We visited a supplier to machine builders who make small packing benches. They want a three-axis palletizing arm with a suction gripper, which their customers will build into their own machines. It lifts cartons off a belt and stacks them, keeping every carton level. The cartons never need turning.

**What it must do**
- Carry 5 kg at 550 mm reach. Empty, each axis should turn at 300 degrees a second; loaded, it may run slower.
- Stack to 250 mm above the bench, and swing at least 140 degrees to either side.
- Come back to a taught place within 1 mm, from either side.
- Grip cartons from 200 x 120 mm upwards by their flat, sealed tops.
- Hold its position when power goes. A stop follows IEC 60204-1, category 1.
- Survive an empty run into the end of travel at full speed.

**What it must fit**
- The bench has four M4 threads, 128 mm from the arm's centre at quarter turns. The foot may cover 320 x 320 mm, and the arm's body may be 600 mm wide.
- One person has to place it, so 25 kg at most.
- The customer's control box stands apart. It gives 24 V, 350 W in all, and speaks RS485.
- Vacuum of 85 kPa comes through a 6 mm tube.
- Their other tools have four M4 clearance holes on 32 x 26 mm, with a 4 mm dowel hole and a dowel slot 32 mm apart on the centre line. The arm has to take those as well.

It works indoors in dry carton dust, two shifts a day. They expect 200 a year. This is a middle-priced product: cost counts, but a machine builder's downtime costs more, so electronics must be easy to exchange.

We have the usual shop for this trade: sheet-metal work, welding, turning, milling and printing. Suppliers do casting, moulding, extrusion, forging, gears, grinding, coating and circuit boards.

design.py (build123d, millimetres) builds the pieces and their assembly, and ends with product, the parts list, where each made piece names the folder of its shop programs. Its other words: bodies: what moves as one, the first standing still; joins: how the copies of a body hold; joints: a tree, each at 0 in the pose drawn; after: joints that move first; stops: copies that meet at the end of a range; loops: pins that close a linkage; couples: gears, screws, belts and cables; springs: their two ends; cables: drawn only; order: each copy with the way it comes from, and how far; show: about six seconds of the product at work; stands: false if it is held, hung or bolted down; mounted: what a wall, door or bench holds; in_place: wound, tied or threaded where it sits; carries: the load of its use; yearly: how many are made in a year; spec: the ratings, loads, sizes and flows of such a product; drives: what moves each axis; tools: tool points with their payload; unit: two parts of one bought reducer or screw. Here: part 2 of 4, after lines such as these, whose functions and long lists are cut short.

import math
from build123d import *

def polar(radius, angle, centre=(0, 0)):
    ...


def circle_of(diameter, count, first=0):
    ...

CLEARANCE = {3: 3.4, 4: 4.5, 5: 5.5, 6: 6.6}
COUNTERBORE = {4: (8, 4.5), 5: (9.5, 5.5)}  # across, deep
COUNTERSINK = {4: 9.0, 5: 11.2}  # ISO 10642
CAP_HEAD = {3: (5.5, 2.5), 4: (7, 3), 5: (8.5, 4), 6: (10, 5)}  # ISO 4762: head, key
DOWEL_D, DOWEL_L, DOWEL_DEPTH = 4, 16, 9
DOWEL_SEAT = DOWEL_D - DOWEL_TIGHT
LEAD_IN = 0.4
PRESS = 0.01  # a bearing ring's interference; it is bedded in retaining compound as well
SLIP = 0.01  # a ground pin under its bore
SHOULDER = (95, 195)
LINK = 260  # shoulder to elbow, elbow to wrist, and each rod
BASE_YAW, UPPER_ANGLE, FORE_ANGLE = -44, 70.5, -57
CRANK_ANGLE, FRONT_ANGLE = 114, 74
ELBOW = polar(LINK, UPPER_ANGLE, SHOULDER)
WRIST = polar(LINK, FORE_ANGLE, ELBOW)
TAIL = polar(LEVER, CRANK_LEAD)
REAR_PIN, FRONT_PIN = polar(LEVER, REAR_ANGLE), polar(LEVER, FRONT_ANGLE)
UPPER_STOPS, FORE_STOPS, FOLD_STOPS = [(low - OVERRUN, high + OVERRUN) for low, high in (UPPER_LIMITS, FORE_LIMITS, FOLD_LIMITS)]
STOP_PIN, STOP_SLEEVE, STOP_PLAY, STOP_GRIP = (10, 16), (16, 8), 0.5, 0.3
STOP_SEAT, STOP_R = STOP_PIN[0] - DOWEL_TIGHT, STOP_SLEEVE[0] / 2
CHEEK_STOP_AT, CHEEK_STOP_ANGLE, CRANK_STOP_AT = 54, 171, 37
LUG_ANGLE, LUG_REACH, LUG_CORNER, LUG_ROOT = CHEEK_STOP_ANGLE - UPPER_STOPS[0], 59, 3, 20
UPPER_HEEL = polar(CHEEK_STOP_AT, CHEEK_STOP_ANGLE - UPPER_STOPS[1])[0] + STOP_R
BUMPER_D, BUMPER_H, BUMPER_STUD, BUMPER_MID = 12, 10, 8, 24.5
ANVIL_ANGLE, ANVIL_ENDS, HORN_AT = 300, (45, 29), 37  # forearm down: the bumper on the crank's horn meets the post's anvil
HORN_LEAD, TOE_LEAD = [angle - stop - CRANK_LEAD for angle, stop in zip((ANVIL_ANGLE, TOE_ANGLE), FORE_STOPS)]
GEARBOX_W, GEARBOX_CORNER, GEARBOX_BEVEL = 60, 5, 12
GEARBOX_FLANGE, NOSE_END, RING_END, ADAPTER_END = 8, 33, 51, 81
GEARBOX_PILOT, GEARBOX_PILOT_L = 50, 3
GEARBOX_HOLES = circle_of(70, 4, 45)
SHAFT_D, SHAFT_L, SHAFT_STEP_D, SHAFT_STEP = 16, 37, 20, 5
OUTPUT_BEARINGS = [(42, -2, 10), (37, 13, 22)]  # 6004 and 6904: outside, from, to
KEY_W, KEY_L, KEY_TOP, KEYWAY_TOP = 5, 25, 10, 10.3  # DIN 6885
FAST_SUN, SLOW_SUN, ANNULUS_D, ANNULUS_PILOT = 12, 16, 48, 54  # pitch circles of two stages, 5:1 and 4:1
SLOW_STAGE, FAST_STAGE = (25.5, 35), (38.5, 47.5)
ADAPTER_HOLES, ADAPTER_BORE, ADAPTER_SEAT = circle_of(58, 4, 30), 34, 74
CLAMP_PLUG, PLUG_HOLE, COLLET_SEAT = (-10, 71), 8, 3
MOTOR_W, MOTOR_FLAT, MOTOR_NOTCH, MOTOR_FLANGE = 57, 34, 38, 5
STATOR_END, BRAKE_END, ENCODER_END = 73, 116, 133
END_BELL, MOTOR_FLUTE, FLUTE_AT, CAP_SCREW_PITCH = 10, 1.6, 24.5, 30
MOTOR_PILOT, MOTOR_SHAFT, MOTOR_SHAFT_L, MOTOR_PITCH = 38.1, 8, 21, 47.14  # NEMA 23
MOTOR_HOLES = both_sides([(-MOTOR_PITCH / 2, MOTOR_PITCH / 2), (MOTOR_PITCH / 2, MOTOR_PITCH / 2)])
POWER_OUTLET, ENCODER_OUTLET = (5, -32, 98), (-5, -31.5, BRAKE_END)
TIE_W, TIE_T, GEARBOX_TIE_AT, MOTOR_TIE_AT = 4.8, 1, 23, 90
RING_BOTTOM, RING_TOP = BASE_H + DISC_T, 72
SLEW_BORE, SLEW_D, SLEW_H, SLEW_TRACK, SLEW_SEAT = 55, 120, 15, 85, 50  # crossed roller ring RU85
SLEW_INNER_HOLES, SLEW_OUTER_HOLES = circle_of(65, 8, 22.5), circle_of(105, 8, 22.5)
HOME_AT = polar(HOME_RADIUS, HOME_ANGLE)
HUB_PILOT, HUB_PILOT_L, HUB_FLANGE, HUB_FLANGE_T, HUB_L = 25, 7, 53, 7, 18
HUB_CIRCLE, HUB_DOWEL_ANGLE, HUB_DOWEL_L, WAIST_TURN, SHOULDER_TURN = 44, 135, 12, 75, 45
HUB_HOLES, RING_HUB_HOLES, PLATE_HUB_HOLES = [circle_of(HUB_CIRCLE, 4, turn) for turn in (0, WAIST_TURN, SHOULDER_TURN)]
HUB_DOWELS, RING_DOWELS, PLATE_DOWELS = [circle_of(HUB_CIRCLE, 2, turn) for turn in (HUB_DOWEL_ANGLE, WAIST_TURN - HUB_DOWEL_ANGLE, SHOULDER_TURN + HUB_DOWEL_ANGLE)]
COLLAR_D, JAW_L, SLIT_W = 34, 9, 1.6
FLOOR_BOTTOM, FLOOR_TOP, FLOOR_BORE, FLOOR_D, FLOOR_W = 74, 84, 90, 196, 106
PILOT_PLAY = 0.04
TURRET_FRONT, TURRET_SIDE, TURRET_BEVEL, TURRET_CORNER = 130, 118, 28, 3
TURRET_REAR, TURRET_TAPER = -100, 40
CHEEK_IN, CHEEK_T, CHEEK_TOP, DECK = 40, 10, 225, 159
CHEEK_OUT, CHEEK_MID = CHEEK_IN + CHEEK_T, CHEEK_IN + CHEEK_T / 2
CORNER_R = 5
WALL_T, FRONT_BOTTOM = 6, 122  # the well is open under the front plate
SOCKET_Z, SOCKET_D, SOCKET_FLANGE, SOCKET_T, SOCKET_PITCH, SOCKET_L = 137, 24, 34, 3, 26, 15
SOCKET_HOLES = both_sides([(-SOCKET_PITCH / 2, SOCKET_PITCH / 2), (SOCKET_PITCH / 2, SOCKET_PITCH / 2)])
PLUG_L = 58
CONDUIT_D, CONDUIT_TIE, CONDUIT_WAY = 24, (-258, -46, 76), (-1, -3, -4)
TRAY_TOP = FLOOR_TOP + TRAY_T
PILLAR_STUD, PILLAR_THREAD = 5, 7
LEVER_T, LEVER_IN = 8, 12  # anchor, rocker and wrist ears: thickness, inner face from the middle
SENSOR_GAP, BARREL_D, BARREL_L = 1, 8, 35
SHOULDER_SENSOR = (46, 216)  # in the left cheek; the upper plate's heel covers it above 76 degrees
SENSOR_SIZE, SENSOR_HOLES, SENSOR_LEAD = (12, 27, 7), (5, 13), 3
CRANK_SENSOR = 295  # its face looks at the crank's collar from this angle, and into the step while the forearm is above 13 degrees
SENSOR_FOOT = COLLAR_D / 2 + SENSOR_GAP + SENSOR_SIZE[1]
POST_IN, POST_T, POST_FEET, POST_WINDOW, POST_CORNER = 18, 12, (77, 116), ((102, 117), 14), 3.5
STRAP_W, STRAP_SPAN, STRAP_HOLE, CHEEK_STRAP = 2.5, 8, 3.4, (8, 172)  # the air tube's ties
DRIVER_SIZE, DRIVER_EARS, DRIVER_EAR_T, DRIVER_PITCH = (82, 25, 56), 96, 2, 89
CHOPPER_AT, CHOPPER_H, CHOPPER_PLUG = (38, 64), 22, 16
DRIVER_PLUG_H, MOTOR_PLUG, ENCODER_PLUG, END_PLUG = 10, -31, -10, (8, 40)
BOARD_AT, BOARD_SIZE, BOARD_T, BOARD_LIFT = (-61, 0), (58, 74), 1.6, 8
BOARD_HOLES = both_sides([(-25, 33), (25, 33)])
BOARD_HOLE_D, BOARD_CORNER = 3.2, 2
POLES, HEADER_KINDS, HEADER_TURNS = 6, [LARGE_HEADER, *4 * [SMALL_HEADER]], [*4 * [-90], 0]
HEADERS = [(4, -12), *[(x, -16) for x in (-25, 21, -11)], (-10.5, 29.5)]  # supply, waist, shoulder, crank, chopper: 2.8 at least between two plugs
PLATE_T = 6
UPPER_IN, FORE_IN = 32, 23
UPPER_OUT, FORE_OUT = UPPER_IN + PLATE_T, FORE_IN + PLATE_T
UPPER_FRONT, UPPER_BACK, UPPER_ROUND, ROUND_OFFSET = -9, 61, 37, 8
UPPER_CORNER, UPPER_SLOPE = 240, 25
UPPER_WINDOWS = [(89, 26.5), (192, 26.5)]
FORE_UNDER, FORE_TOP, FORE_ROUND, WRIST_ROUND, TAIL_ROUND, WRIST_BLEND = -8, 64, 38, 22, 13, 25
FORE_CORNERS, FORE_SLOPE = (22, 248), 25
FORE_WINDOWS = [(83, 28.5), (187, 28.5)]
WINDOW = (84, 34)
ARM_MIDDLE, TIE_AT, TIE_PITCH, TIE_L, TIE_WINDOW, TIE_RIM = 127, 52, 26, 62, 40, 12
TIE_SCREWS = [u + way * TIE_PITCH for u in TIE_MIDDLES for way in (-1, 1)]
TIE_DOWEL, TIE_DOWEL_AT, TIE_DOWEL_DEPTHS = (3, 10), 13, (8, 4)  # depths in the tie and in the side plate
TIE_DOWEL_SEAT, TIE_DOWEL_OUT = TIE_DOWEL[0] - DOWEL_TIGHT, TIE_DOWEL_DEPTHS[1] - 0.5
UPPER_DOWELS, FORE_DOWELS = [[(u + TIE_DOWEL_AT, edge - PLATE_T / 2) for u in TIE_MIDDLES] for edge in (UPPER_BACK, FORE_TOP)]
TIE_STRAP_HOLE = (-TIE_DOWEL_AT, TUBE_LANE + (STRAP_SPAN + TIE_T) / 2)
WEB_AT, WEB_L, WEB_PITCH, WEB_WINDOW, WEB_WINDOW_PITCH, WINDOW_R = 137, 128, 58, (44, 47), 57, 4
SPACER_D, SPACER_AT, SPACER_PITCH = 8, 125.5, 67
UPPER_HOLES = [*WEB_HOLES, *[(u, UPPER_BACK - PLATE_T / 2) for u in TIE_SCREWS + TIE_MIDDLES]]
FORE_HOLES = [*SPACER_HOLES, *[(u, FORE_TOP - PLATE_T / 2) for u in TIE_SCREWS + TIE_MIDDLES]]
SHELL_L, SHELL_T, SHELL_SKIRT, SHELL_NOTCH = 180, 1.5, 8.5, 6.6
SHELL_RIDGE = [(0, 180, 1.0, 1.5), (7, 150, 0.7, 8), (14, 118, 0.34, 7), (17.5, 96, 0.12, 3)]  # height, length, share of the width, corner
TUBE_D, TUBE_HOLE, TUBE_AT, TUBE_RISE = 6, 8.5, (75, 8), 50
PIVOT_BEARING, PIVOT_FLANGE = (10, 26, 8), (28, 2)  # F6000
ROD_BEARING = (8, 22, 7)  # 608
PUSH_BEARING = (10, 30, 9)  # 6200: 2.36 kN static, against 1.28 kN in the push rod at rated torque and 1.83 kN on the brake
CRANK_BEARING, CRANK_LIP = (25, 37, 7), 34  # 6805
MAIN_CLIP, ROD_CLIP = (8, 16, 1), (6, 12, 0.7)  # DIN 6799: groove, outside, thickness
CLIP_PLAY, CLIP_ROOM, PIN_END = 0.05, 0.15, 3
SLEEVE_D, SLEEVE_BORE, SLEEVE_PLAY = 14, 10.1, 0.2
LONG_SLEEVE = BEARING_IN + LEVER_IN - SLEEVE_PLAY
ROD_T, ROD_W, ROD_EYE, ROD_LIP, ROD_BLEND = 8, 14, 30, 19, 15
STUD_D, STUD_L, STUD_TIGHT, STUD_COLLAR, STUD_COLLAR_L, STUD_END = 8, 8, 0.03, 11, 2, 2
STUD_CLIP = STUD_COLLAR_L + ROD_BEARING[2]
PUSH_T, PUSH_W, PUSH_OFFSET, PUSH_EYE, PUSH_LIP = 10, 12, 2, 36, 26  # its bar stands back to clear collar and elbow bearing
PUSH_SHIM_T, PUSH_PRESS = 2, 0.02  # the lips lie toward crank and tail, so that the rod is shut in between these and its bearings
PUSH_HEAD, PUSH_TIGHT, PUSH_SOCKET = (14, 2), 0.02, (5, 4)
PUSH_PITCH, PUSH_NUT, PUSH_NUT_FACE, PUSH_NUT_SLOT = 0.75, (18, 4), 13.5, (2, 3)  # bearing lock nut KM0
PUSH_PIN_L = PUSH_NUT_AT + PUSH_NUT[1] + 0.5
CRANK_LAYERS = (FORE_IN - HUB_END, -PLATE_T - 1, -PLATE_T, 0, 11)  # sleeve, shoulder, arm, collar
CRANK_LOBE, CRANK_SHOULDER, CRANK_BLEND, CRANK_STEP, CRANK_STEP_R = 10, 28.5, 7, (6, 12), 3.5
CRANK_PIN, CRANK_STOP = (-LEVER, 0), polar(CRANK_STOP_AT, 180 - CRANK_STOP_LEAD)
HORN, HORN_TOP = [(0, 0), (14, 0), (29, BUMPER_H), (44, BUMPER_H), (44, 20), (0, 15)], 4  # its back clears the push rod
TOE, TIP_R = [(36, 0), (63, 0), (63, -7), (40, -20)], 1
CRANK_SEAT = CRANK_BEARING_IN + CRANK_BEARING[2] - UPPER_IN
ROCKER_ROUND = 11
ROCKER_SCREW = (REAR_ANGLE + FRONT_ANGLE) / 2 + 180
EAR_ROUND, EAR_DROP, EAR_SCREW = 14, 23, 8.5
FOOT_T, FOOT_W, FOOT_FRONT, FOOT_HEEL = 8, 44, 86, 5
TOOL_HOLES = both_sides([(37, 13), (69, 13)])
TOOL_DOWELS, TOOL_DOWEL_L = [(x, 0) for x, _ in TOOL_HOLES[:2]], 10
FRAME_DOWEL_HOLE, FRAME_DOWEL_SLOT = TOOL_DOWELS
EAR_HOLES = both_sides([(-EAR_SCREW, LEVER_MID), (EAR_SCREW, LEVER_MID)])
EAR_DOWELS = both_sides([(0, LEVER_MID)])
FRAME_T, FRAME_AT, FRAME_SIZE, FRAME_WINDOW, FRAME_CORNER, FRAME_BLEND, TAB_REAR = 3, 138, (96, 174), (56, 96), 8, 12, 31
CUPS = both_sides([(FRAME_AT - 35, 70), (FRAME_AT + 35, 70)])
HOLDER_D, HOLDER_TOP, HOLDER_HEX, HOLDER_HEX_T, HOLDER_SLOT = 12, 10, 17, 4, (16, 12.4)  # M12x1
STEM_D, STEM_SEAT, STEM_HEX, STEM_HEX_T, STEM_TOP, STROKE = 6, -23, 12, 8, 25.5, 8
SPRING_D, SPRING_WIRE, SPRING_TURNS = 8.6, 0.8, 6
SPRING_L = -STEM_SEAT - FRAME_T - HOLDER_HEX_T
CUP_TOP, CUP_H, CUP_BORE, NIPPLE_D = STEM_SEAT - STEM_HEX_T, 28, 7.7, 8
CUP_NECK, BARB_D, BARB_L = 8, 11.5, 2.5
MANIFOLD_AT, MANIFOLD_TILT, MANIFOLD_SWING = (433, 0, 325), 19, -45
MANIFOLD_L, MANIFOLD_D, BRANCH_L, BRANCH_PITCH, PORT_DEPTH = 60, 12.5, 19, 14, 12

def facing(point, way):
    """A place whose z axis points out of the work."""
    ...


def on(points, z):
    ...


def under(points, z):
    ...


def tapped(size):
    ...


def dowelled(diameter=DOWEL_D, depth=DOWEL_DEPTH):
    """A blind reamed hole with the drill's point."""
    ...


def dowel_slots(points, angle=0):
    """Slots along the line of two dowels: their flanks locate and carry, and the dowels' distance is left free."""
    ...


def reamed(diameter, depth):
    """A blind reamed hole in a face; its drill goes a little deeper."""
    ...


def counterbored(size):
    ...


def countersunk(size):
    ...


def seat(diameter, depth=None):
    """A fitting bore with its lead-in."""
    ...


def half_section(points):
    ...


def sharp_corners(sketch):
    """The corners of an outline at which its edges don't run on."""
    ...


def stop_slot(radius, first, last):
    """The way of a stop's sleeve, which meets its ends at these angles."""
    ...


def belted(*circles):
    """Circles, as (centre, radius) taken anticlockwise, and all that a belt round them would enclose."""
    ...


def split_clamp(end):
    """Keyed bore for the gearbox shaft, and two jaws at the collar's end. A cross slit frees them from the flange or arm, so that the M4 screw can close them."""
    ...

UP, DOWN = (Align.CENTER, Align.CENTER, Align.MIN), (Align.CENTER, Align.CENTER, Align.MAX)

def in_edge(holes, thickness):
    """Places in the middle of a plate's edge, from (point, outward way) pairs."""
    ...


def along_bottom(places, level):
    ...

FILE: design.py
def make_junction_board():
    with BuildPart() as board:
        with BuildSketch():
            RectangleRounded(*BOARD_SIZE, BOARD_CORNER)
            with Locations(*BOARD_HOLES):
                Circle(BOARD_HOLE_D / 2, mode=Mode.SUBTRACT)
        extrude(amount=BOARD_T)
    return board.part


# ================================================================ upper arm
def upper_outline(notched):
    """Heel and lug meet the cheeks' stop pins, and the notch takes the crank's; all three lie between the cheeks"""
    root, front = polar(STOP_R, LUG_ANGLE + 90), ROUND_OFFSET - UPPER_ROUND
    tip = polar(LUG_REACH, LUG_ANGLE, root)
    with BuildSketch() as outline:
        with Locations((0, ROUND_OFFSET), (LINK, ROUND_OFFSET)):
            Circle(UPPER_ROUND)
        Polygon((UPPER_HEEL, UPPER_FRONT), (LINK, UPPER_FRONT), (UPPER_CORNER + UPPER_SLOPE, UPPER_BACK - UPPER_SLOPE), (UPPER_CORNER, UPPER_BACK), (UPPER_HEEL, UPPER_BACK), align=None)
        if notched:
            add(stop_slot(CRANK_STOP_AT, LUG_ANGLE - FOLD_STOPS[1] + FOLD_STOPS[0], LUG_ANGLE + LUG_ROOT), mode=Mode.SUBTRACT)
        Polygon(root, tip, (tip[0], front), (0, front), align=None)
        fillet(sharp_corners(outline).filter_by(lambda v: v.X < UPPER_HEEL + 1 and math.hypot(v.X, v.Y) > UPPER_ROUND + ROUND_OFFSET), LUG_CORNER)
        fillet(sharp_corners(outline), CORNER_R + 1)
        with Locations(*UPPER_WINDOWS):
            SlotOverall(*WINDOW, mode=Mode.SUBTRACT)
        with Locations(*UPPER_HOLES):
            Circle(CLEARANCE[3] / 2, mode=Mode.SUBTRACT)
    return outline.sketch


def make_right_upper_plate():
    """Rides on the crank's sleeve; the bearings go in from its inner face, z = 0, the crank's up to a lip."""
    with BuildPart() as plate:
        extrude(upper_outline(notched=True), PLATE_T)
        with Locations(*under([(0, 0)], 0)):
            seat(CRANK_BEARING[1] - PRESS, CRANK_SEAT)
            Hole(CRANK_LIP / 2)
        with Locations(*under([(LINK, 0)], 0)):
            seat(PIVOT_BEARING[1] - PRESS)
        with Locations(*under(UPPER_DOWELS, 0)):
            reamed(TIE_DOWEL[0], TIE_DOWEL_DEPTHS[1])
    return plate.part


def plate_slots():
    """Radial, for the hub's dowels; the seat alone centres the hub"""
    return dowel_slots(PLATE_DOWELS, SHOULDER_TURN + HUB_DOWEL_ANGLE)


def make_left_upper_plate():
    """Driven by the shoulder's hub, which is screwed and dowelled to its inner face, on top."""
    with BuildPart() as plate:
        extrude(upper_outline(notched=False), PLATE_T)
        with Locations((0, 0, PLATE_T)):
            seat(HUB_PILOT)
        with Locations((LINK, 0, PLATE_T)):
            seat(PIVOT_BEARING[1] - PRESS)
        with Locations(*under(PLATE_HUB_HOLES, 0)):
            countersunk(5)
        extrude(plate_slots(), PLATE_T, mode=Mode.SUBTRACT)
        with Locations(*on(UPPER_DOWELS, PLATE_T)):
            reamed(TIE_DOWEL[0], TIE_DOWEL_DEPTHS[1])
    return plate.part


def along_sides(pitch, half_width):
    return [((k * pitch, side * half_width), (0, side)) for side in (-1, 1) for k in (-1, 0, 1)]


def tie_dowel_holes(half_width):
    return [((TIE_DOWEL_AT, side * half_width), (0, side)) for side in (-1, 1)]


def make_web():
    """Windowed cross plate on the front of the upper arm."""
    with BuildPart() as web:
        with BuildSketch():
            Rectangle(WEB_L, 2 * UPPER_IN)
            with GridLocations(WEB_WINDOW_PITCH, 0, 2, 1):
                RectangleRounded(*WEB_WINDOW, WINDOW_R, mode=Mode.SUBTRACT)
        extrude(amount=PLATE_T)
        with Locations(*in_edge(along_sides(WEB_PITCH, UPPER_IN), PLATE_T)):
            tapped(3)
    return web.part


def cross_tie(half_width, strapped):
    """A dowel in each edge keeps the bores of the two side plates in line."""
    with BuildPart() as tie:
        with BuildSketch():
            Rectangle(TIE_L, 2 * half_width)
            RectangleRounded(TIE_WINDOW, 2 * (half_width - TIE_RIM), WINDOW_R, mode=Mode.SUBTRACT)
            if strapped:
                with Locations(TIE_STRAP_HOLE):
                    Circle(STRAP_HOLE / 2, mode=Mode.SUBTRACT)
        extrude(amount=PLATE_T)
        with Locations(*in_edge(along_sides(TIE_PITCH, half_width), PLATE_T)):
            tapped(3)
        with Locations(*in_edge(tie_dowel_holes(half_width), PLATE_T)):
            dowelled(TIE_DOWEL_SEAT, TIE_DOWEL_DEPTHS[0])
    return tie.part


def make_upper_tie():
    return cross_tie(UPPER_IN, strapped=True)


def make_forearm_tie():
    return cross_tie(FORE_IN, strapped=False)


def ridge(half_width, steepness, lift, inset):
    """Level sections of a cover's hipped ridge."""
    sections = []
    for height, length, share, corner in SHELL_RIDGE:
        with BuildSketch(Plane.XY.offset(steepness * height + lift)) as section:
            RectangleRounded(length - 2 * inset, 2 * (half_width + SHELL_T) * share - 2 * inset, min(corner, (half_width + SHELL_T) * share - inset - 0.5))
        sections.append(section.sketch)
    return sections


def arm_cover(half_width, steepness, tube_holes):
    """White shell on the back of an arm; it clears the tie screws and is held by four of its own."""
    with BuildPart() as cover:
        with BuildSketch(Plane.XZ) as flank:
            with Locations((0, SHELL_T)):
                Rectangle(SHELL_L, SHELL_SKIRT + SHELL_T, align=(Align.CENTER, Align.MAX))
            fillet(flank.vertices().group_by(Axis.Y)[0], CORNER_R)
            with Locations((-TIE_AT, -PLATE_T / 2), (TIE_AT, -PLATE_T / 2)):
                Circle(CLEARANCE[3] / 2, mode=Mode.SUBTRACT)
            with Locations(*[(u - ARM_MIDDLE, -PLATE_T / 2 - SHELL_SKIRT / 2) for u in TIE_SCREWS]):
                SlotCenterToCenter(SHELL_SKIRT, SHELL_NOTCH, rotation=90, mode=Mode.SUBTRACT)
        extrude(amount=half_width + SHELL_T, both=True)
        Box(2 * SHELL_L, 2 * half_width, 2 * SHELL_SKIRT, align=DOWN, mode=Mode.SUBTRACT)
        loft(ridge(half_width, steepness, SHELL_T, 0.1))
        loft(ridge(half_width, steepness, -0.1, SHELL_T + 0.5), mode=Mode.SUBTRACT)
        for way in tube_holes:
            run, rise = polar(1, TUBE_RISE)
            with Locations(facing((way * TUBE_AT[0], 0, TUBE_AT[1]), (way * run, 0, rise))):
                Hole(TUBE_HOLE / 2, TUBE_HOLE)
    return cover.part


def make_upper_cover():
    """Its ridge is half as high as the forearm cover's, so that it clears the waist motor when the arm is at its stop"""
    return arm_cover(UPPER_OUT, 0.5, tube_holes=())


def make_forearm_cover():
    return arm_cover(FORE_OUT, 1, tube_holes=(-1, 1))


# ================================================================ crank, rods, rocker and pins
def on_crank(lead, points):
    """Points that are given along and ahead of a radius, which leads the crank's arm by that angle."""
    return [polar(ahead, 90 - lead, polar(along, 180 - lead)) for along, ahead in points]


HORN_BUMPER = ((*on_crank(HORN_LEAD, [(HORN_AT, BUMPER_H)])[0], FORE_IN - BUMPER_MID), (*polar(1, 270 - HORN_LEAD), 0))
HORN_THROUGH = HORN[4][1] - BUMPER_H


def crank_step():
    """The square step in the collar, which the home sensor reads."""
    with BuildSketch() as step:
        with Locations(CRANK_STEP):
            RectangleRounded(COLLAR_D, COLLAR_D, CRANK_STEP_R, align=(Align.MAX, Align.MIN))
    return step.sketch


def crank_section(arm=False, horn=False):
    """The arm points along -x; the lobe beside it carries the stop pin and ends in the toe. The horn reaches further up the collar."""
    horn_corners, toe_corners = on_crank(HORN_LEAD, HORN), on_crank(TOE_LEAD, TOE)
    with BuildSketch() as section:
        Circle(COLLAR_D / 2)
        if arm:
            belted(((0, 0), CRANK_LOBE), (CRANK_STOP, CRANK_LOBE), (CRANK_PIN, TAIL_ROUND))
            Polygon(*toe_corners, align=None)
        if horn:
            Polygon(*horn_corners[::-1], align=None)
            tips = horn_corners[3:5] + toe_corners[1:3]
            fillet(sharp_corners(section).filter_by(lambda v: any(math.dist((v.X, v.Y), tip) < 0.1 for tip in tips)), TIP_R)
            fillet(sharp_corners(section), CRANK_BLEND)
        if not arm:
            add(crank_step(), mode=Mode.SUBTRACT)
    return section.sketch


def make_crank():
    """Keyed and clamped on the right gearbox's shaft."""
    end, shoulder, arm, collar, top = CRANK_LAYERS
    with BuildPart() as crank:
        for section, start, stop in ((crank_section(arm=True, horn=True), arm, collar), (crank_section(horn=True), collar, HORN_TOP), (crank_section(), HORN_TOP, top)):
            with BuildSketch(Plane.XY.offset(start)):
                add(section)
            extrude(amount=stop - start)
        for diameter, start, stop in ((CRANK_SHOULDER, shoulder, arm), (CRANK_BEARING[0] + PRESS, end, shoulder)):
            with Locations((0, 0, start)):
                Cylinder(diameter / 2, stop - start, align=UP)
        chamfer(crank.edges().group_by(Axis.Z)[0], LEAD_IN)
        with Locations(*under([(0, 0)], end)):
            seat(SHAFT_D)
        with Locations(*under([CRANK_PIN], arm)):
            seat(PUSH_BEARING[0])
        with Locations(CRANK_STOP):
            Hole(STOP_SEAT / 2)
        with Locations(facing(*HORN_BUMPER)):
            Hole(4 / 2, HORN_THROUGH)
        split_clamp(top)
    return crank.part


ROD_EYES = [(0, 0), (LINK, 0)]


def link_rod(thickness, width, aside, eye, bearing, press, lip):
    """A bar between two eyes; each eye's bearing stops on a lip."""
    with BuildPart() as rod:
        with BuildSketch() as outline:
            with Locations((0, aside)):
                Rectangle(LINK, width, align=(Align.MIN, Align.CENTER))
            with Locations(*ROD_EYES):
                Circle(eye / 2)
            fillet(sharp_corners(outline), ROD_BLEND)
        extrude(amount=thickness)
        with Locations(*on(ROD_EYES, thickness)):
            seat(bearing[1] - press, bearing[2])
            Hole(lip / 2)
    return rod.part


def make_rod():
    """Both levelling rods."""
    return link_rod(ROD_T, ROD_W, 0, ROD_EYE, ROD_BEARING, PRESS, ROD_LIP)


def make_push_rod():
    """From the crank to the forearm's tail."""
    return link_rod(PUSH_T, PUSH_W, -PUSH_OFFSET, PUSH_EYE, PUSH_BEARING, PUSH_PRESS, PUSH_LIP)


def make_rocker():
    """Joins the two levelling rods at the elbow."""
    with BuildPart() as rocker:
        with BuildSketch():
            Polygon((0, 0), FRONT_PIN, REAR_PIN, align=None)
            offset(amount=ROCKER_ROUND)
        extrude(amount=LEVER_T)
        with Locations((0, 0, LEVER_T)):
            seat(PIVOT_BEARING[0])
        with Locations(*on([FRONT_PIN, REAR_PIN], LEVER_T)):
            seat(STUD_D)
        with Locations(*in_edge([(polar(ROCKER_ROUND, ROCKER_SCREW), polar(1, ROCKER_SCREW))], LEVER_T)):
            Hole(4 / 2, ROCKER_ROUND)
    return rocker.part


def grooved_end(radius, groove, end, clip):
    """Outline of a pin from its clip's groove to its chamfered end."""
    far = groove + clip[2] + CLIP_PLAY
    return [(radius, groove), (clip[0] / 2, groove), (clip[0] / 2, far), (radius, far), (radius, end - LEAD_IN), (radius - LEAD_IN, end), (0, end)]


def make_rod_pin():
    """Pressed in up to its collar, which spaces the rod's bearing."""
    shank, journal = (STUD_D + STUD_TIGHT) / 2, (ROD_BEARING[0] - SLIP) / 2
    with BuildPart() as pin:
        revolve(half_section([(0, -STUD_L), (shank - LEAD_IN, -STUD_L), (shank, LEAD_IN - STUD_L), (shank, 0), (STUD_COLLAR / 2, 0), (STUD_COLLAR / 2, STUD_COLLAR_L),
                              (journal, STUD_COLLAR_L), *grooved_end(journal, STUD_CLIP, STUD_CLIP + STUD_END, ROD_CLIP)]), Axis.Z)
    return pin.part


def make_push_pin():
    """Pressed through crank or tail up to its head; its nut clamps plate, shim and inner ring into one, while a key holds it by the socket."""
    shank, journal, head = (PUSH_BEARING[0] + PUSH_TIGHT) / 2, (PUSH_BEARING[0] - SLIP) / 2, PUSH_HEAD[0] / 2
    with BuildPart() as pin:
        revolve(half_section([(0, -PUSH_HEAD[1]), (head - LEAD_IN, -PUSH_HEAD[1]), (head, LEAD_IN - PUSH_HEAD[1]), (head, 0), (shank, 0), (shank, PLATE_T), (journal, PLATE_T),
                              (journal, PUSH_PIN_L - LEAD_IN), (journal - LEAD_IN, PUSH_PIN_L), (0, PUSH_PIN_L)]), Axis.Z)
        with Locations((0, 0, PUSH_PIN_L)):
            Hole(PUSH_SOCKET[0] / 2, PUSH_SOCKET[1] + 1)
        hexagon(PUSH_SOCKET[0], PUSH_PIN_L - PUSH_SOCKET[1], PUSH_PIN_L, Mode.SUBTRACT)
    return pin.part


def main_pin(half_width):
    with BuildPart() as pin:
        end = grooved_end((PIVOT_BEARING[0] - SLIP) / 2, half_width + CLIP_ROOM, half_width + PIN_END, MAIN_CLIP)
        revolve(half_section([(r, -z) for r, z in end[::-1]] + end), Axis.Z)
    return pin.part


def make_elbow_pin():
    return main_pin(UPPER_OUT)


def make_wrist_pin():
    return main_pin(FORE_OUT)


def ring_of(bore, outside, length):
    with BuildPart() as ring:
        Cylinder(outside / 2, length, align=UP)
        Hole(bore / 2)
    return ring.part


def make_long_sleeve():
    return ring_of(SLEEVE_BORE, SLEEVE_D, LONG_SLEEVE)


# ================================================================ forearm, wrist and gripper frame
def forearm_outline(tail):
    first, last = FORE_CORNERS
    reach = math.hypot(last - LINK, FORE_TOP)
    touch = math.degrees(math.atan2(FORE_TOP, last - LINK) - math.acos(WRIST_ROUND / reach))
    with BuildSketch() as outline:
        with Locations((0, ROUND_OFFSET)):
            Circle(FORE_ROUND)
        with Locations((LINK, 0)):
            Circle(WRIST_ROUND)
        Polygon((0, FORE_UNDER), (LINK, FORE_UNDER), polar(WRIST_ROUND, touch, (LINK, 0)), (last, FORE_TOP), (first, FORE_TOP), (first - FORE_SLOPE, FORE_TOP - FORE_SLOPE), align=None)
        if tail:
            SlotCenterPoint((TAIL[0] / 2, TAIL[1] / 2), TAIL, 2 * TAIL_ROUND)
        fillet(sharp_corners(outline).sort_by_distance((LINK - WRIST_ROUND, FORE_UNDER))[0], WRIST_BLEND)
        fillet(sharp_corners(outline), CORNER_R + 1)
        with Locations(*FORE_WINDOWS):
            SlotOverall(*WINDOW, mode=Mode.SUBTRACT)
        with Locations(*FORE_HOLES):
            Circle(CLEARANCE[3] / 2, mode=Mode.SUBTRACT)
    return outline.sketch


def make_right_forearm_plate():
    """The bearings go in from its inner face, z = 0, and the push rod's pin through its tail from outside."""
    with BuildPart() as plate:
        extrude(forearm_outline(tail=True), PLATE_T)
        with Locations(*under(ROD_EYES, 0)):
            seat(PIVOT_BEARING[1] - PRESS)
        with Locations((*TAIL, PLATE_T)):
            seat(PUSH_BEARING[0])
        with Locations(*under(FORE_DOWELS, 0)):
            reamed(TIE_DOWEL[0], TIE_DOWEL_DEPTHS[1])
    return plate.part


def make_left_forearm_plate():
    """The bearings go in from its inner face, on top."""
    with BuildPart() as plate:
        extrude(forearm_outline(tail=False), PLATE_T)
        with Locations(*on(ROD_EYES, PLATE_T)):
            seat(PIVOT_BEARING[1] - PRESS)
        with Locations(*on(FORE_DOWELS, PLATE_T)):
            reamed(TIE_DOWEL[0], TIE_DOWEL_DEPTHS[1])
    return plate.part


def make_forearm_spacer():
    with BuildPart() as spacer:
        Cylinder(SPACER_D / 2, 2 * FORE_IN)
        with Locations((0, 0, FORE_IN), *under([(0, 0)], -FORE_IN)):
            tapped(3)
    return spacer.part


def ear_fixings():
    with Locations((0, 0, LEVER_T)):
        seat(PIVOT_BEARING[0])
    with Locations(*in_edge(along_bottom((-EAR_SCREW, EAR_SCREW), -EAR_DROP), LEVER_T)):
        tapped(4)
    with Locations(*in_edge(along_bottom([0], -EAR_DROP), LEVER_T)):
        dowelled()


def make_tall_ear():
    """Takes the upper levelling rod, and is locked on the wrist pin."""
    with BuildPart() as ear:
        with BuildSketch():
            Polygon((0, -EAR_DROP), FRONT_PIN, (0, 0), align=None)
            offset(amount=EAR_ROUND)
            split(bisect_by=Plane.XZ.offset(EAR_DROP), keep=Keep.BOTTOM)
        extrude(amount=LEVER_T)
        ear_fixings()
        with Locations((*FRONT_PIN, LEVER_T)):
            seat(STUD_D)
        with Locations(*in_edge([((-EAR_ROUND, 0), (-1, 0))], LEVER_T)):
            Hole(4 / 2, EAR_ROUND)
    return ear.part


def make_short_ear():
    """Second support of the wrist pin"""
    with BuildPart() as ear:
        with BuildSketch():
            Circle(EAR_ROUND)
            Rectangle(2 * EAR_ROUND, EAR_DROP, align=(Align.CENTER, Align.MAX))
        extrude(amount=LEVER_T)
        ear_fixings()
    return ear.part


def make_wrist_foot():
    """The tool's seat: four M4 on 32 x 26, and two 4 mm dowels between them."""
    with BuildPart() as foot:
        with Locations((-EAR_ROUND, 0)):
            Box(FOOT_FRONT + EAR_ROUND, FOOT_W, FOOT_T, align=(Align.MIN, Align.CENTER, Align.MIN))
        fillet(foot.edges().filter_by(Axis.Z), CORNER_R)
        with BuildSketch(Plane.XZ) as side:
            with Locations((-EAR_ROUND, 0)):
                Rectangle(FOOT_FRONT + EAR_ROUND, FOOT_T, align=Align.MIN)
            fillet(side.vertices().sort_by_distance((-EAR_ROUND, 0))[0], FOOT_HEEL)
        extrude(amount=FOOT_W, both=True, mode=Mode.INTERSECT)
        with Locations(*under(EAR_HOLES, 0)):
            counterbored(4)
        with Locations(*EAR_DOWELS, *TOOL_DOWELS):
            Hole(DOWEL_SEAT / 2)
        with Locations(*TOOL_HOLES):
            Hole(4 / 2)
    return foot.part


def make_gripper_frame():
    """A hole and a slot take the foot's dowels, so that any frame fits any wrist"""
    with BuildPart() as frame:
        with BuildSketch() as outline:
            with Locations((FRAME_AT, 0)):
                RectangleRounded(*FRAME_SIZE, FRAME_CORNER)
            with Locations((TAB_REAR, 0)):
                Rectangle(FRAME_AT - TAB_REAR, FOOT_W, align=(Align.MIN, Align.CENTER))
            fillet(sharp_corners(outline).group_by(Axis.X)[-1], FRAME_BLEND)
            fillet(sharp_corners(outline), FRAME_T)
            with Locations((FRAME_AT, 0)):
                RectangleRounded(*FRAME_WINDOW, FRAME_T, mode=Mode.SUBTRACT)
            with Locations(*CUPS):
                SlotOverall(*HOLDER_SLOT, rotation=90, mode=Mode.SUBTRACT)
            with Locations(*TOOL_HOLES):
                Circle(CLEARANCE[4] / 2, mode=Mode.SUBTRACT)
            with Locations(FRAME_DOWEL_HOLE):
                Circle(DOWEL_D / 2, mode=Mode.SUBTRACT)
            add(dowel_slots([FRAME_DOWEL_SLOT]), mode=Mode.SUBTRACT)
        extrude(amount=FRAME_T)
    return frame.part


# ================================================================ bought: gearbox and motor
def gearbox_octagon():
    half = GEARBOX_W / 2
    return [(x * math.cos(a) - y * math.sin(a), x * math.sin(a) + y * math.cos(a))
            for a in (0, math.pi / 2, math.pi, -math.pi / 2) for x, y in ((half, half - GEARBOX_BEVEL), (half - GEARBOX_BEVEL, half))]

def gearbox_barrel(start, stop):
    """Square housing with its corners relieved for the flange screws."""
    with BuildSketch(Plane.XY.offset(start)) as section:
        Polygon(*gearbox_octagon(), align=None)
        with Locations(*GEARBOX_HOLES):
            Circle(COUNTERBORE[5][0] / 2, mode=Mode.SUBTRACT)
    extrude(section.sketch, stop - start)


def output_bearings(between, play):
    """Outline of the output shaft's two bearings, or of their seats."""
    return [point for outside, start, stop in OUTPUT_BEARINGS
            for point in ((between, start + play), (outside / 2 - play, start + play), (outside / 2 - play, stop - play), (between, stop - play))]


def make_gearbox_nose():
    with BuildPart() as nose:
        with BuildSketch():
            RectangleRounded(GEARBOX_W, GEARBOX_W, GEARBOX_CORNER)
        extrude(amount=GEARBOX_FLANGE)
        gearbox_barrel(GEARBOX_FLANGE, NOSE_END)
        Cylinder((GEARBOX_PILOT - PILOT_PLAY) / 2, GEARBOX_PILOT_L, align=DOWN)
        with Locations(*GEARBOX_HOLES):
            Hole(CLEARANCE[5] / 2)
        room = [(0, -GEARBOX_PILOT_L), (SHAFT_STEP_D / 2 + 0.1, -GEARBOX_PILOT_L), *output_bearings(SHAFT_STEP_D / 2 + 0.1, 0)[:-1], (23, OUTPUT_BEARINGS[1][2]),
                (23, SLOW_STAGE[0]), (ANNULUS_PILOT / 2, SLOW_STAGE[0]), (ANNULUS_PILOT / 2, NOSE_END), (0, NOSE_END)]
        revolve(half_section(room), Axis.Z, mode=Mode.SUBTRACT)
    return nose.part


def make_gearbox_ring():
    """Ring gear, with the sun's bearing in its rear hub."""
    with BuildPart() as ring:
        gearbox_barrel(NOSE_END, RING_END)
        with Locations((0, 0, RING_END)):
            Cylinder((ADAPTER_BORE - PILOT_PLAY) / 2, 9, align=UP)
            Cylinder(ANNULUS_PILOT / 2, RING_END - SLOW_STAGE[0], align=DOWN)
        room = [(0, SLOW_STAGE[0]), (ANNULUS_D / 2, SLOW_STAGE[0]), (ANNULUS_D / 2, 48), (8, 48), (8, 51), (14, 51), (14, 59), (8, 59), (8, 60), (0, 60)]
        revolve(half_section(room), Axis.Z, mode=Mode.SUBTRACT)
        with Locations(*on(ADAPTER_HOLES, RING_END)):
            tapped(4)
    return ring.part


def planets(sun, carrier, stop):
    """Three planets on their pins, standing on a carrier's face."""
    orbit = (ANNULUS_D + sun) / 4
    with Locations(*on(circle_of(2 * orbit, 3), carrier)):
        Cylinder(3, stop - carrier, align=UP)
    with Locations(*on(circle_of(2 * orbit, 3), stop)):
        Cylinder(orbit - sun / 2 - 0.2, stop - carrier - 0.5, align=DOWN)


def make_gearbox_output():
    """Keyed shaft on two bearings, with the second stage's planets."""
    shaft, step = SHAFT_D / 2, SHAFT_STEP_D / 2
    with BuildPart() as output:
        revolve(half_section([(0, -SHAFT_L), (shaft - 0.5, -SHAFT_L), (shaft, 0.5 - SHAFT_L), (shaft, -SHAFT_STEP), (step, -SHAFT_STEP), *output_bearings(step, 0.03),
                              (step, 22.5), (22, 22.5), (22, SLOW_STAGE[0]), (0, SLOW_STAGE[0])]), Axis.Z)
        with BuildSketch(Plane.YZ):
            with Locations((0, 3 + KEY_L / 2 - SHAFT_L)):
                SlotOverall(KEY_L, KEY_W - SLIP, rotation=90)
        extrude(amount=KEY_TOP)
        planets(SLOW_SUN, *SLOW_STAGE)
    return output.part


def make_gearbox_carrier():
    """The first stage's planets, and the second stage's sun."""
    with BuildPart() as carrier:
        with Locations((0, 0, FAST_STAGE[0])):
            Cylinder(21, FAST_STAGE[0] - SLOW_STAGE[1] - 0.5, align=DOWN)
            Cylinder(SLOW_SUN / 2, FAST_STAGE[0] - SLOW_STAGE[0] - 0.05, align=DOWN)
        planets(FAST_SUN, *FAST_STAGE)
    return carrier.part


def make_gearbox_sun():
    """Sun pinion with its bearing and the clamp collet for the motor's shaft."""
    bottom = ADAPTER_END - MOTOR_SHAFT_L - 1
    with BuildPart() as sun:
        revolve(half_section([(0, FAST_STAGE[0] + 0.05), (FAST_SUN / 2, FAST_STAGE[0] + 0.05), (FAST_SUN / 2, 48), (7.5, 48), (7.5, 51.05), (13.97, 51.05), (13.97, 58.95), (7.5, 58.95), (7.5, 65), (14, 65), (14, 77),
                              (MOTOR_SHAFT / 2, 77), (MOTOR_SHAFT / 2, bottom), (0, bottom)]), Axis.Z)
        with Locations((0, 0, 61)):
            Box(1, 20, 20, align=(Align.CENTER, Align.MAX, Align.MIN), mode=Mode.SUBTRACT)
        with Locations(facing((0, *CLAMP_PLUG), (1, 0, 0))):
            Hole(4 / 2)
            Cylinder(CLEARANCE[4] / 2, 20, align=UP, mode=Mode.SUBTRACT)
        with Locations(facing((COLLET_SEAT, *CLAMP_PLUG), (1, 0, 0))):
            Cylinder(7.4 / 2, 20, align=UP, mode=Mode.SUBTRACT)
    return sun.part


def make_motor_adapter():
    with BuildPart() as adapter:
        with BuildSketch(Plane.XY.offset(RING_END)):
            RectangleRounded(GEARBOX_W, GEARBOX_W, GEARBOX_CORNER)
        extrude(amount=ADAPTER_END - RING_END)
        chamfer(adapter.edges().group_by(Axis.Z)[-1], 1)
        with Locations((0, 0, ADAPTER_END)):
            CounterBoreHole(ADAPTER_BORE / 2, (MOTOR_PILOT + PILOT_PLAY) / 2, 3)
        with Locations(*on(ADAPTER_HOLES, ADAPTER_END)):
            CounterBoreHole(CLEARANCE[4] / 2, COUNTERBORE[4][0] / 2, ADAPTER_END - ADAPTER_SEAT)
        with Locations(*on(MOTOR_HOLES, ADAPTER_END)):
            tapped(4)
        with Locations(facing((GEARBOX_W / 2, *CLAMP_PLUG), (1, 0, 0))):
            Hole(PLUG_HOLE / 2, GEARBOX_W / 2)
    return adapter.part


def make_adapter_plug():
    """Shuts the key's way to the collet screw."""
    with BuildPart() as plug:
        Cone(6, 4, 1.5, align=UP)
        Cylinder(PLUG_HOLE / 2, 5, align=DOWN)
    return plug.part


def motor_body(start, stop):
    """A length of the motor's section, its corners notched for the flange screws and fluted."""
    with BuildPart() as length:
        with BuildSketch(Plane.XY.offset(start)) as section:
            Rectangle(MOTOR_W, MOTOR_NOTCH)
            Rectangle(MOTOR_NOTCH, MOTOR_W)
            fillet(section.vertices().filter_by(lambda v: max(abs(v.X), abs(v.Y)) < MOTOR_NOTCH / 2 + 1), 3.5)
            chamfer(section.vertices().filter_by(lambda v: max(abs(v.X), abs(v.Y)) > MOTOR_W / 2 - 1), (MOTOR_NOTCH - MOTOR_FLAT) / 2)
        extrude(amount=stop - start)
        chamfer(length.edges().group_by(Axis.Z)[-1], 0.5)
        with Locations((0, 0, stop)):
            for pitches in ((2 * FLUTE_AT, MOTOR_NOTCH), (MOTOR_NOTCH, 2 * FLUTE_AT)):
                with GridLocations(*pitches, 2, 2):
                    Hole(MOTOR_FLUTE / 2)
    return length.part


def make_motor_stator():
    """Front bell, laminations and rear bell, with the seams between them."""
    body = [motor_body(0, END_BELL), motor_body(END_BELL, STATOR_END - END_BELL), motor_body(STATOR_END - END_BELL, STATOR_END)]
    with BuildPart() as stator:
        with BuildSketch():
            RectangleRounded(MOTOR_W, MOTOR_W, 4)
            with Locations(*MOTOR_HOLES):
                Circle(2.5, mode=Mode.SUBTRACT)
        extrude(amount=MOTOR_FLANGE)
        add(body)
        Cylinder(MOTOR_PILOT / 2, 1.6, align=DOWN)
        room = [(0, -2), (4.5, -2), (4.5, 2), (11, 2), (11, 10), (23, 10), (23, 14), (17.5, 14), (17.5, 59), (23, 59), (23, 63), (11, 63), (11, 71), (4.5, 71), (4.5, STATOR_END), (0, STATOR_END)]
        revolve(half_section(room), Axis.Z, mode=Mode.SUBTRACT)
    return stator.part


def make_motor_rotor():
    """Shaft with two bearings, the magnet core, the brake's disc and the encoder's disc."""
    shaft = MOTOR_SHAFT / 2
    collars = [(10.97, 2.05, 9), (17.2, 14, 59), (10.97, 64, 70.95), (21, 80, 84), (15, 123, 124)]
    with BuildPart() as rotor:
        with Locations((0, 0, -MOTOR_SHAFT_L)):
            Cylinder(shaft, MOTOR_SHAFT_L + 127, align=UP)
        chamfer(rotor.edges().group_by(Axis.Z)[0], 0.5)
        for radius, start, stop in collars:
            with Locations((0, 0, start)):
                Cylinder(radius, stop - start, align=UP)
    return rotor.part


def make_motor_brake():
    """Spring-applied brake: back plate, armature and magnet, with the power cable's outlet."""
    body = motor_body(STATOR_END, BRAKE_END)
    with BuildPart() as brake:
        add(body)
        with Locations((POWER_OUTLET[0], -MOTOR_W / 2, POWER_OUTLET[2])):
            Box(10, 8, BRAKE_END - POWER_OUTLET[2] - 1, align=(Align.CENTER, Align.MAX, Align.MIN))
        with Locations(facing((MOTOR_W / 2, 0, STATOR_END + 10), (1, 0, 0))):
            Cone(6.5, 4.5, 1.5, align=UP)
        room = [(0, STATOR_END), (4.5, STATOR_END), (4.5, 79.8), (23, 79.8), (23, 84.2), (6, 84.2), (6, 88), (23, 88), (23, 88.3), (6, 88.3), (6, 110), (22, 110), (22, BRAKE_END), (0, BRAKE_END)]
        revolve(half_section(room), Axis.Z, mode=Mode.SUBTRACT)
    return brake.part


def make_motor_encoder():
    body = motor_body(BRAKE_END, ENCODER_END)
    with BuildPart() as cap:
        add(body)
        with Locations((0, 0, ENCODER_END)):
            Cone(14, 11, 1.5, align=UP)
            with GridLocations(CAP_SCREW_PITCH, CAP_SCREW_PITCH, 2, 2):  # its four sunk screws
                Hole(3, 1.5)
                Cylinder(2.5, 1.5, align=DOWN)
                Hole(1, 1)
        with Locations((ENCODER_OUTLET[0], -MOTOR_W / 2, BRAKE_END)):
            Box(8, 7, 14, align=(Align.CENTER, Align.MAX, Align.MIN))
        with Locations((0, 0, BRAKE_END)):
            Cylinder(22, 14, align=UP, mode=Mode.SUBTRACT)
        with Locations((17, 0, 124.5)):
            Box(12, 12, 6, align=UP)  # reading head
    return cap.part


def strap(loop, head, width=TIE_W):
    with BuildPart() as tie:
        with BuildSketch():
            Polygon(*loop, align=None)
            offset(amount=TIE_T)
            with Locations(head):
                Rectangle(width + 1.2, width + 1.2)
            Polygon(*loop, align=None, mode=Mode.SUBTRACT)
        extrude(amount=width)
    return tie.part


def make_gearbox_strap():
    corners = gearbox_octagon()
    return strap([*corners[:4], (-41.5, 3), (-41.5, -3), *corners[4:]], (-37, 12))


def make_conduit_strap():
    with BuildPart() as tie:
        with BuildSketch():
            Circle(CONDUIT_D / 2 + TIE_T)
            with Locations((CONDUIT_D / 2 + 2, 0)):
                Rectangle(6, 6)
            Circle(CONDUIT_D / 2, mode=Mode.SUBTRACT)
        extrude(amount=TIE_W / 2, both=True)
    return tie.part


def make_motor_strap():
    half, flat = MOTOR_W / 2, MOTOR_FLAT / 2
    return strap([(half, flat), (flat, half), (-flat, half), (-half, flat), (-half, -flat), (-flat, -half), (-7, -35.5), (7, -35.5), (flat, -half), (half, -flat)], (-13, -33))


def tube_strap(plate, head):
    """Round the air tube, at the origin, and a bridge of the plate that lies on it."""
    half, tube = STRAP_SPAN / 2, TUBE_D / 2
    return strap([(half, tube + plate), (-half, tube + plate), (-half, -tube / 3), (-half / 2, -tube), (half / 2, -tube), (half, -tube / 3)], (0, head), STRAP_W)


def make_tube_strap():
    return tube_strap(PLATE_T, -TUBE_D / 2 - 2)


def make_cheek_strap():
    return tube_strap(CHEEK_T, TUBE_D / 2 + CHEEK_T + 2)


# ================================================================ bought: bearings
def make_slew_inner():
    track, middle = SLEW_TRACK / 2 - 0.03, SLEW_H / 2
    with BuildPart() as ring:
        revolve(half_section([(SLEW_BORE / 2, 0), (track - 2, 0), (track - 2, middle - 4), (track + 2, middle), (track - 2, middle + 4), (track - 2, SLEW_H), (SLEW_BORE / 2 + 0.6, SLEW_H), (SLEW_BORE / 2, SLEW_H - 0.6)]), Axis.Z)
        with Locations(*SLEW_INNER_HOLES):
            Hole(5 / 2)
    return ring.part


def make_slew_outer():
    track, middle = SLEW_TRACK / 2 + 0.03, SLEW_H / 2
    with BuildPart() as ring:
        revolve(half_section([(SLEW_D / 2 - 0.6, 0), (SLEW_D / 2, 0.6), (SLEW_D / 2, SLEW_H), (track - 2, SLEW_H), (track - 2, middle + 4), (track + 2, middle), (track - 2, middle - 4), (track - 2, 0)]), Axis.Z)
        with Locations(*on(SLEW_OUTER_HOLES, SLEW_H)):
            counterbored(5)
    return ring.part


def race_split(size):
    return size[0] + 0.32 * (size[1] - size[0])


def make_inner_ring(size):
    return ring_of(size[0], race_split(size), size[2])


def make_outer_ring(size, flange=None):
    """With its balls and shields, which lie a little under the rings' faces."""
    bore, outside, width = race_split(size) / 2 + 0.03, size[1] / 2, size[2]
    shield = outside - 0.12 * (size[1] - size[0]) / 2 - 0.6
    rim = [(flange[0] / 2, 0), (flange[0] / 2, flange[1]), (outside, flange[1])] if flange else [(outside, 0)]
    with BuildPart() as ring:
        revolve(half_section([(bore, 0.3), (shield, 0.3), (shield, 0), *rim, (outside, width), (shield, width), (shield, width - 0.3), (bore, width - 0.3)]), Axis.Z)
    return ring.part


# ================================================================ bought: electrics
def finned_case(height):
    """A driver's or the chopper's case, with its ears and its heat sink."""
    length, width, _ = DRIVER_SIZE
    Box(length, width, height, align=UP)
    Box(DRIVER_EARS, width, DRIVER_EAR_T, align=UP)
    with GridLocations(DRIVER_PITCH, 0, 2, 1):
        Hole(CLEARANCE[3] / 2)
    with Locations((0, -width / 2, height / 2)):
        with GridLocations(8, 0, 9, 1):
            Box(5, 8, height, mode=Mode.SUBTRACT)


def make_driver():
    length, _, height = DRIVER_SIZE
    with BuildPart() as driver:
        finned_case(height)
        with Locations((MOTOR_PLUG, 0, height), (ENCODER_PLUG, 0, height)):
            Box(19, 11, DRIVER_PLUG_H, align=UP)
        with Locations((0, *END_PLUG)):
            Box(length + 2 * DRIVER_PLUG_H, 8.5, 20)  # supplies and bus behind, home input in front
    return driver.part


def make_brake_chopper():
    """Burns what the motors feed back; its heat sink is turned away from the cheek."""
    with BuildPart() as chopper:
        finned_case(CHOPPER_H)
        with Locations((DRIVER_SIZE[0] / 2, -END_PLUG[0], CHOPPER_PLUG)):
            Box(2 * DRIVER_PLUG_H, 8.5, 10)
    return chopper.part


def make_header(kind, poles):
    """Keyed header with its screw plug in it, the pins along x."""
    length, flush = poles * kind["pitch"], (Align.CENTER, Align.MIN, Align.MIN)
    with BuildPart() as header:
        with Locations((0, -kind["back"])):
            Box(length + kind["ends"], kind["thick"], kind["high"], align=flush)
        with Locations((0, -kind["back"], kind["high"])):
            Box(length, kind["plug"], kind["mated"] - kind["high"], align=flush)
    return header.part


def make_socket():
    with BuildPart() as socket:
        with BuildSketch():
            RectangleRounded(SOCKET_FLANGE, SOCKET_FLANGE, 4)
            with Locations(*SOCKET_HOLES):
                Circle(CLEARANCE[3] / 2, mode=Mode.SUBTRACT)
        extrude(amount=SOCKET_T)
        Cylinder(SOCKET_D / 2, 2 * SOCKET_L)
    return socket.part


def make_plug():
    with BuildPart() as plug:
        revolve(half_section([(SOCKET_D / 2, 5), (14.5, 5), (14.5, 20), (12.5, 22), (12.5, 40), (14, 41), (14, PLUG_L - 2), (12, PLUG_L), (0, PLUG_L), (0, SOCKET_L), (SOCKET_D / 2, SOCKET_L)]), Axis.Z)
    return plug.part


def make_block_sensor():
    with BuildPart() as sensor:
        Box(*SENSOR_SIZE, align=(Align.CENTER, Align.MIN, Align.MIN))
        with Locations(*[(0, y) for y in SENSOR_HOLES]):
            Hole(CLEARANCE[3] / 2)
    return sensor.part


def make_barrel_sensor():
    with BuildPart() as sensor:
        Cylinder(BARREL_D / 2, BARREL_L, align=UP)
    return sensor.part


def hexagon(across, start, stop, mode=Mode.ADD):
    with BuildSketch(Plane.XY.offset(start)) as section:
        RegularPolygon(across / 2, 6, major_radius=False)
    extrude(section.sketch, stop - start, mode=mode)


def make_pillar(length, stud):
    with BuildPart() as pillar:
        hexagon(5.5, 0, length)
        if stud:
            Cylinder(3 / 2, PILLAR_STUD, align=DOWN)
        with Locations((0, 0, length), *under([] if stud else [(0, 0)], 0)):
            Hole(3 / 2, PILLAR_THREAD)
    return pillar.part


def make_bush(pin, outside, length):
    """Polyurethane, tight on its pin."""
    return ring_of(pin - STOP_GRIP, outside, length)


def make_bumper():
    """Polyurethane, bonded to its stud."""
    with BuildPart() as bumper:
        Cylinder(BUMPER_D / 2, BUMPER_H, align=UP)
        Cylinder(4 / 2, BUMPER_STUD, align=DOWN)
    return bumper.part


# ================================================================ bought: vacuum parts, z = 0 on top of the gripper frame
def make_holder_bush():
    with BuildPart() as bush:
        with Locations((0, 0, HOLDER_TOP)):
            Cylinder(HOLDER_D / 2, HOLDER_TOP + FRAME_T, align=DOWN)
        hexagon(HOLDER_HEX, -FRAME_T - HOLDER_HEX_T, -FRAME_T)
        Hole(STEM_D / 2 + 0.03)
    return bush.part


def make_holder_stem():
    """Hollow stem with a push-in fitting on top; the cup's neck snaps over the barb at its foot."""
    stop, barb = -FRAME_T - HOLDER_HEX_T - STROKE, CUP_TOP - CUP_NECK
    with BuildPart() as stem:
        revolve(half_section([(0, barb - BARB_L), (CUP_BORE / 2, barb - BARB_L), (BARB_D / 2, barb - 0.5), (BARB_D / 2, barb), (NIPPLE_D / 2, barb),
                              (NIPPLE_D / 2, STEM_SEAT), (3.4, STEM_SEAT), (3.4, stop), (STEM_D / 2, stop), (STEM_D / 2, HOLDER_TOP),
                              (4.3, HOLDER_TOP), (4.3, 14), (5, 14.5), (5, 23), (4, 23), (4, 24), (5.2, 24), (5.2, STEM_TOP), (0, STEM_TOP)]), Axis.Z)
        hexagon(STEM_HEX, CUP_TOP, STEM_SEAT)
        with Locations((0, 0, STEM_TOP)):
            CounterBoreHole(1.75, TUBE_D / 2, 10)
    return stem.part


def make_holder_spring():
    coil = Helix((SPRING_L - SPRING_WIRE) / SPRING_TURNS, SPRING_L - SPRING_WIRE, (SPRING_D - SPRING_WIRE) / 2, center=(0, 0, SPRING_WIRE / 2))
    with BuildPart() as spring:
        with BuildSketch(Plane(coil @ 0, z_dir=coil % 0)):
            Circle(SPRING_WIRE / 2)
        sweep(path=coil, is_frenet=True)
    return spring.part


def make_nut(size, across, height):
    with BuildPart() as nut:
        hexagon(across, 0, height)
        bevel = 0.09 * across
        revolve(half_section([(size / 2, 0), (across / 2, 0), (across / 2 + bevel, 0.6 * bevel), (across / 2 + bevel, height - 0.6 * bevel), (across / 2, height), (size / 2, height)]), Axis.Z, mode=Mode.INTERSECT)
    return nut.part


def make_cup():
    """Bellows of two and a half folds."""
    outside = [(8, 0), (8, -7), (15.5, -12), (12, -15.5), (15.5, -19), (12, -22.5), (15, -CUP_H)]
    inside = [(14.2, -CUP_H), (10.8, -22.5), (14, -19), (10.7, -15.5), (14, -12), (7, -CUP_NECK), (CUP_BORE / 2, -CUP_NECK), (CUP_BORE / 2, 0)]
    with BuildPart() as cup:
        with BuildSketch(Plane.XZ) as section:
            Polygon(*outside, *inside, align=None)
            fillet(section.vertices().filter_by(lambda v: v.X > 11 and -CUP_H + 1 < v.Y < -10 and not 13 < v.X < 15), 1)
        revolve(axis=Axis.Z)
    return cup.part


def make_manifold():
    """Five-way push-in fitting: the run along y, three branches down."""
    ports = [facing((0, way * MANIFOLD_L / 2, 0), (0, way, 0)) for way in (-1, 1)] + [facing((0, k * BRANCH_PITCH, -BRANCH_L), (0, 0, -1)) for k in (-1, 0, 1)]
    with BuildPart() as manifold:
        Cylinder(MANIFOLD_D / 2, MANIFOLD_L - 6, rotation=(90, 0, 0))
        with GridLocations(0, BRANCH_PITCH, 1, 3):
            Cylinder(MANIFOLD_D / 2 - 0.3, BRANCH_L - 3, align=DOWN)
        with Locations((0, 0, -8)):
            Box(5, 2 * BRANCH_PITCH, 14)
        with Locations(*[facing((0, way * 20.5, -8), (1, 0, 0)) for way in (-1, 1)]):
            Cylinder(3.3, 11)
            Hole(1.6)
        with Locations(*ports):
            Cylinder(4.3, 4, align=DOWN)
            Cylinder(5.8, 1.5, align=DOWN)
            Hole(TUBE_D / 2, PORT_DEPTH)
        Cylinder(2, MANIFOLD_L, rotation=(90, 0, 0), mode=Mode.SUBTRACT)
        with GridLocations(0, BRANCH_PITCH, 1, 3):
            Cylinder(1.9, BRANCH_L, align=DOWN, mode=Mode.SUBTRACT)
    return manifold.part


# ================================================================ bought: fasteners
def shank(size, length):
    return [(0, -length), (0.39 * size, -length), (size / 2, 0.11 * size - length)]


def make_cap_screw(size, length):
    head, key = CAP_HEAD[size]
    with BuildPart() as screw:
        revolve(half_section([*shank(size, length), (size / 2, 0), (head / 2, 0), (head / 2, 0.9 * size), (head / 2 - 0.1 * size, size), (0, size)]), Axis.Z)
        hexagon(key, 0.45 * size, size, Mode.SUBTRACT)
    return screw.part


def make_button_screw(length):
    with BuildPart() as screw:
        revolve(half_section([*shank(3, length), (1.5, 0), (2.85, 0), (2.85, 0.3), (2.3, 1.1), (1.3, 1.65), (0, 1.65)]), Axis.Z)
        hexagon(2, 0.6, 1.65, Mode.SUBTRACT)
    return screw.part


def make_flat_screw(size, length):
    head = COUNTERSINK[size] / 2
    with BuildPart() as screw:
        revolve(half_section([*shank(size, length), (size / 2, size / 2 - head), (head, 0), (0, 0)]), Axis.Z)
        hexagon(0.6 * size, -0.44 * size, 0, Mode.SUBTRACT)
    return screw.part


def make_set_screw(length):
    with BuildPart() as screw:
        revolve(half_section([*shank(4, length), (2, 0), (0, 0)]), Axis.Z)
        hexagon(2, -2.3, 0, Mode.SUBTRACT)
    return screw.part


def make_push_nut():
    """Slotted; its narrow face bears on the inner ring alone."""
    (outside, height), bore = PUSH_NUT, PUSH_BEARING[0]
    with BuildPart() as nut:
        revolve(half_section([(bore / 2, 0), (PUSH_NUT_FACE / 2, 0), (outside / 2, height / 3), (outside / 2, height), (bore / 2, height)]), Axis.Z)
        with PolarLocations((outside - PUSH_NUT_SLOT[0]) / 2, 4):
            Box(*PUSH_NUT_SLOT, height, align=UP, mode=Mode.SUBTRACT)
    return nut.part


def make_dowel(diameter, length):
    with BuildPart() as dowel:
        Cylinder(diameter / 2, length, align=UP)
        chamfer(dowel.edges().filter_by(GeomType.CIRCLE), 0.1 * diameter)
    return dowel.part


def make_clip(size):
    groove, outside, thickness = size
    with BuildPart() as clip:
        with BuildSketch():
            Circle(outside / 2)
            Circle(groove / 2, mode=Mode.SUBTRACT)
            Rectangle(outside, 0.87 * groove, align=(Align.MIN, Align.CENTER), mode=Mode.SUBTRACT)
        extrude(amount=thickness)
    return clip.part


# ================================================================ places
def upright(origin=(0, 0), angle=0):
    """A frame in the arm's plane: x along the link, z across it toward the right cheek."""
    return Pos(origin[0], 0, origin[1]) * Rot(90, 0, 0) * Rot(0, 0, angle)


def lift(z):
    return Pos(0, 0, z)


def outward(frame, points, half_width):
    """Places on both sides of a link, their z axes pointing out of it."""
    return [frame * Pos(u, v, side * half_width) * (FLIP if side < 0 else Rot()) for side in (1, -1) for u, v in points]


def across(frame, u, v):
    """A cross plate's or cover's frame: x along the link, z toward its back."""
    return frame * Pos(u, v, 0) * Rot(-90, 0, 0)


def spot(frame, x=0, y=0, z=0):
    return [round(c, 2) for c in (frame * Pos(x, y, z)).position]


def heading(frame, x, y, z):
    return [round(c, 4) for c in (frame * Pos(x, y, z)).position - frame.position]


FLIP = Rot(180, 0, 0)
BASE, TURRET = Rot(0, 0, BASE_YAW), upright()
UPPER, CRANK = upright(SHOULDER, UPPER_ANGLE), upright(SHOULDER, CRANK_ANGLE + 180) * lift(FORE_IN) * FLIP
ROCKER, FORE, HAND = upright(ELBOW), upright(ELBOW, FORE_ANGLE), upright(WRIST)
FOOT_TOP = Pos(WRIST[0], 0, WRIST[1] - EAR_DROP)
GRIPPER = FOOT_TOP * lift(FRAME_T)
HOLDERS = [GRIPPER * Pos(x, y) for x, y in CUPS]
MANIFOLD = Pos(MANIFOLD_AT) * Rot(MANIFOLD_TILT, 0, 0) * Rot(0, MANIFOLD_SWING, 0)
FRONT_WALL = Location(Plane((TURRET_FRONT - WALL_T, 0, 0), (0, 1, 0), (1, 0, 0)))
REAR_WALL = Location(Plane((TURRET_REAR + WALL_T, 0, 0), (0, -1, 0), (-1, 0, 0)))
SOCKET = REAR_WALL * Pos(0, SOCKET_Z, WALL_T)
BOARD = Pos(*BOARD_AT, FLOOR_TOP + BOARD_LIFT)
BOARD_HEADERS = [BOARD * Pos(x, y, BOARD_T) * Rot(0, 0, turn) for (x, y), turn in zip(HEADERS, HEADER_TURNS)]
CHOPPER = Pos(*CHOPPER_AT, TRAY_TOP) * Rot(0, 0, 180)
SENSOR = upright(polar(SENSOR_FOOT, CRANK_SENSOR, SHOULDER), CRANK_SENSOR + 90) * lift(POST_IN - SENSOR_SIZE[2])
BARRELS = [Pos(*HOME_AT, RING_TOP + SENSOR_GAP), TURRET * Pos(*SHOULDER_SENSOR, -UPPER_OUT - SENSOR_GAP) * FLIP]
BARREL_NUTS = [Pos(*HOME_AT, FLOOR_TOP), TURRET * Pos(*SHOULDER_SENSOR, -CHEEK_OUT) * FLIP]
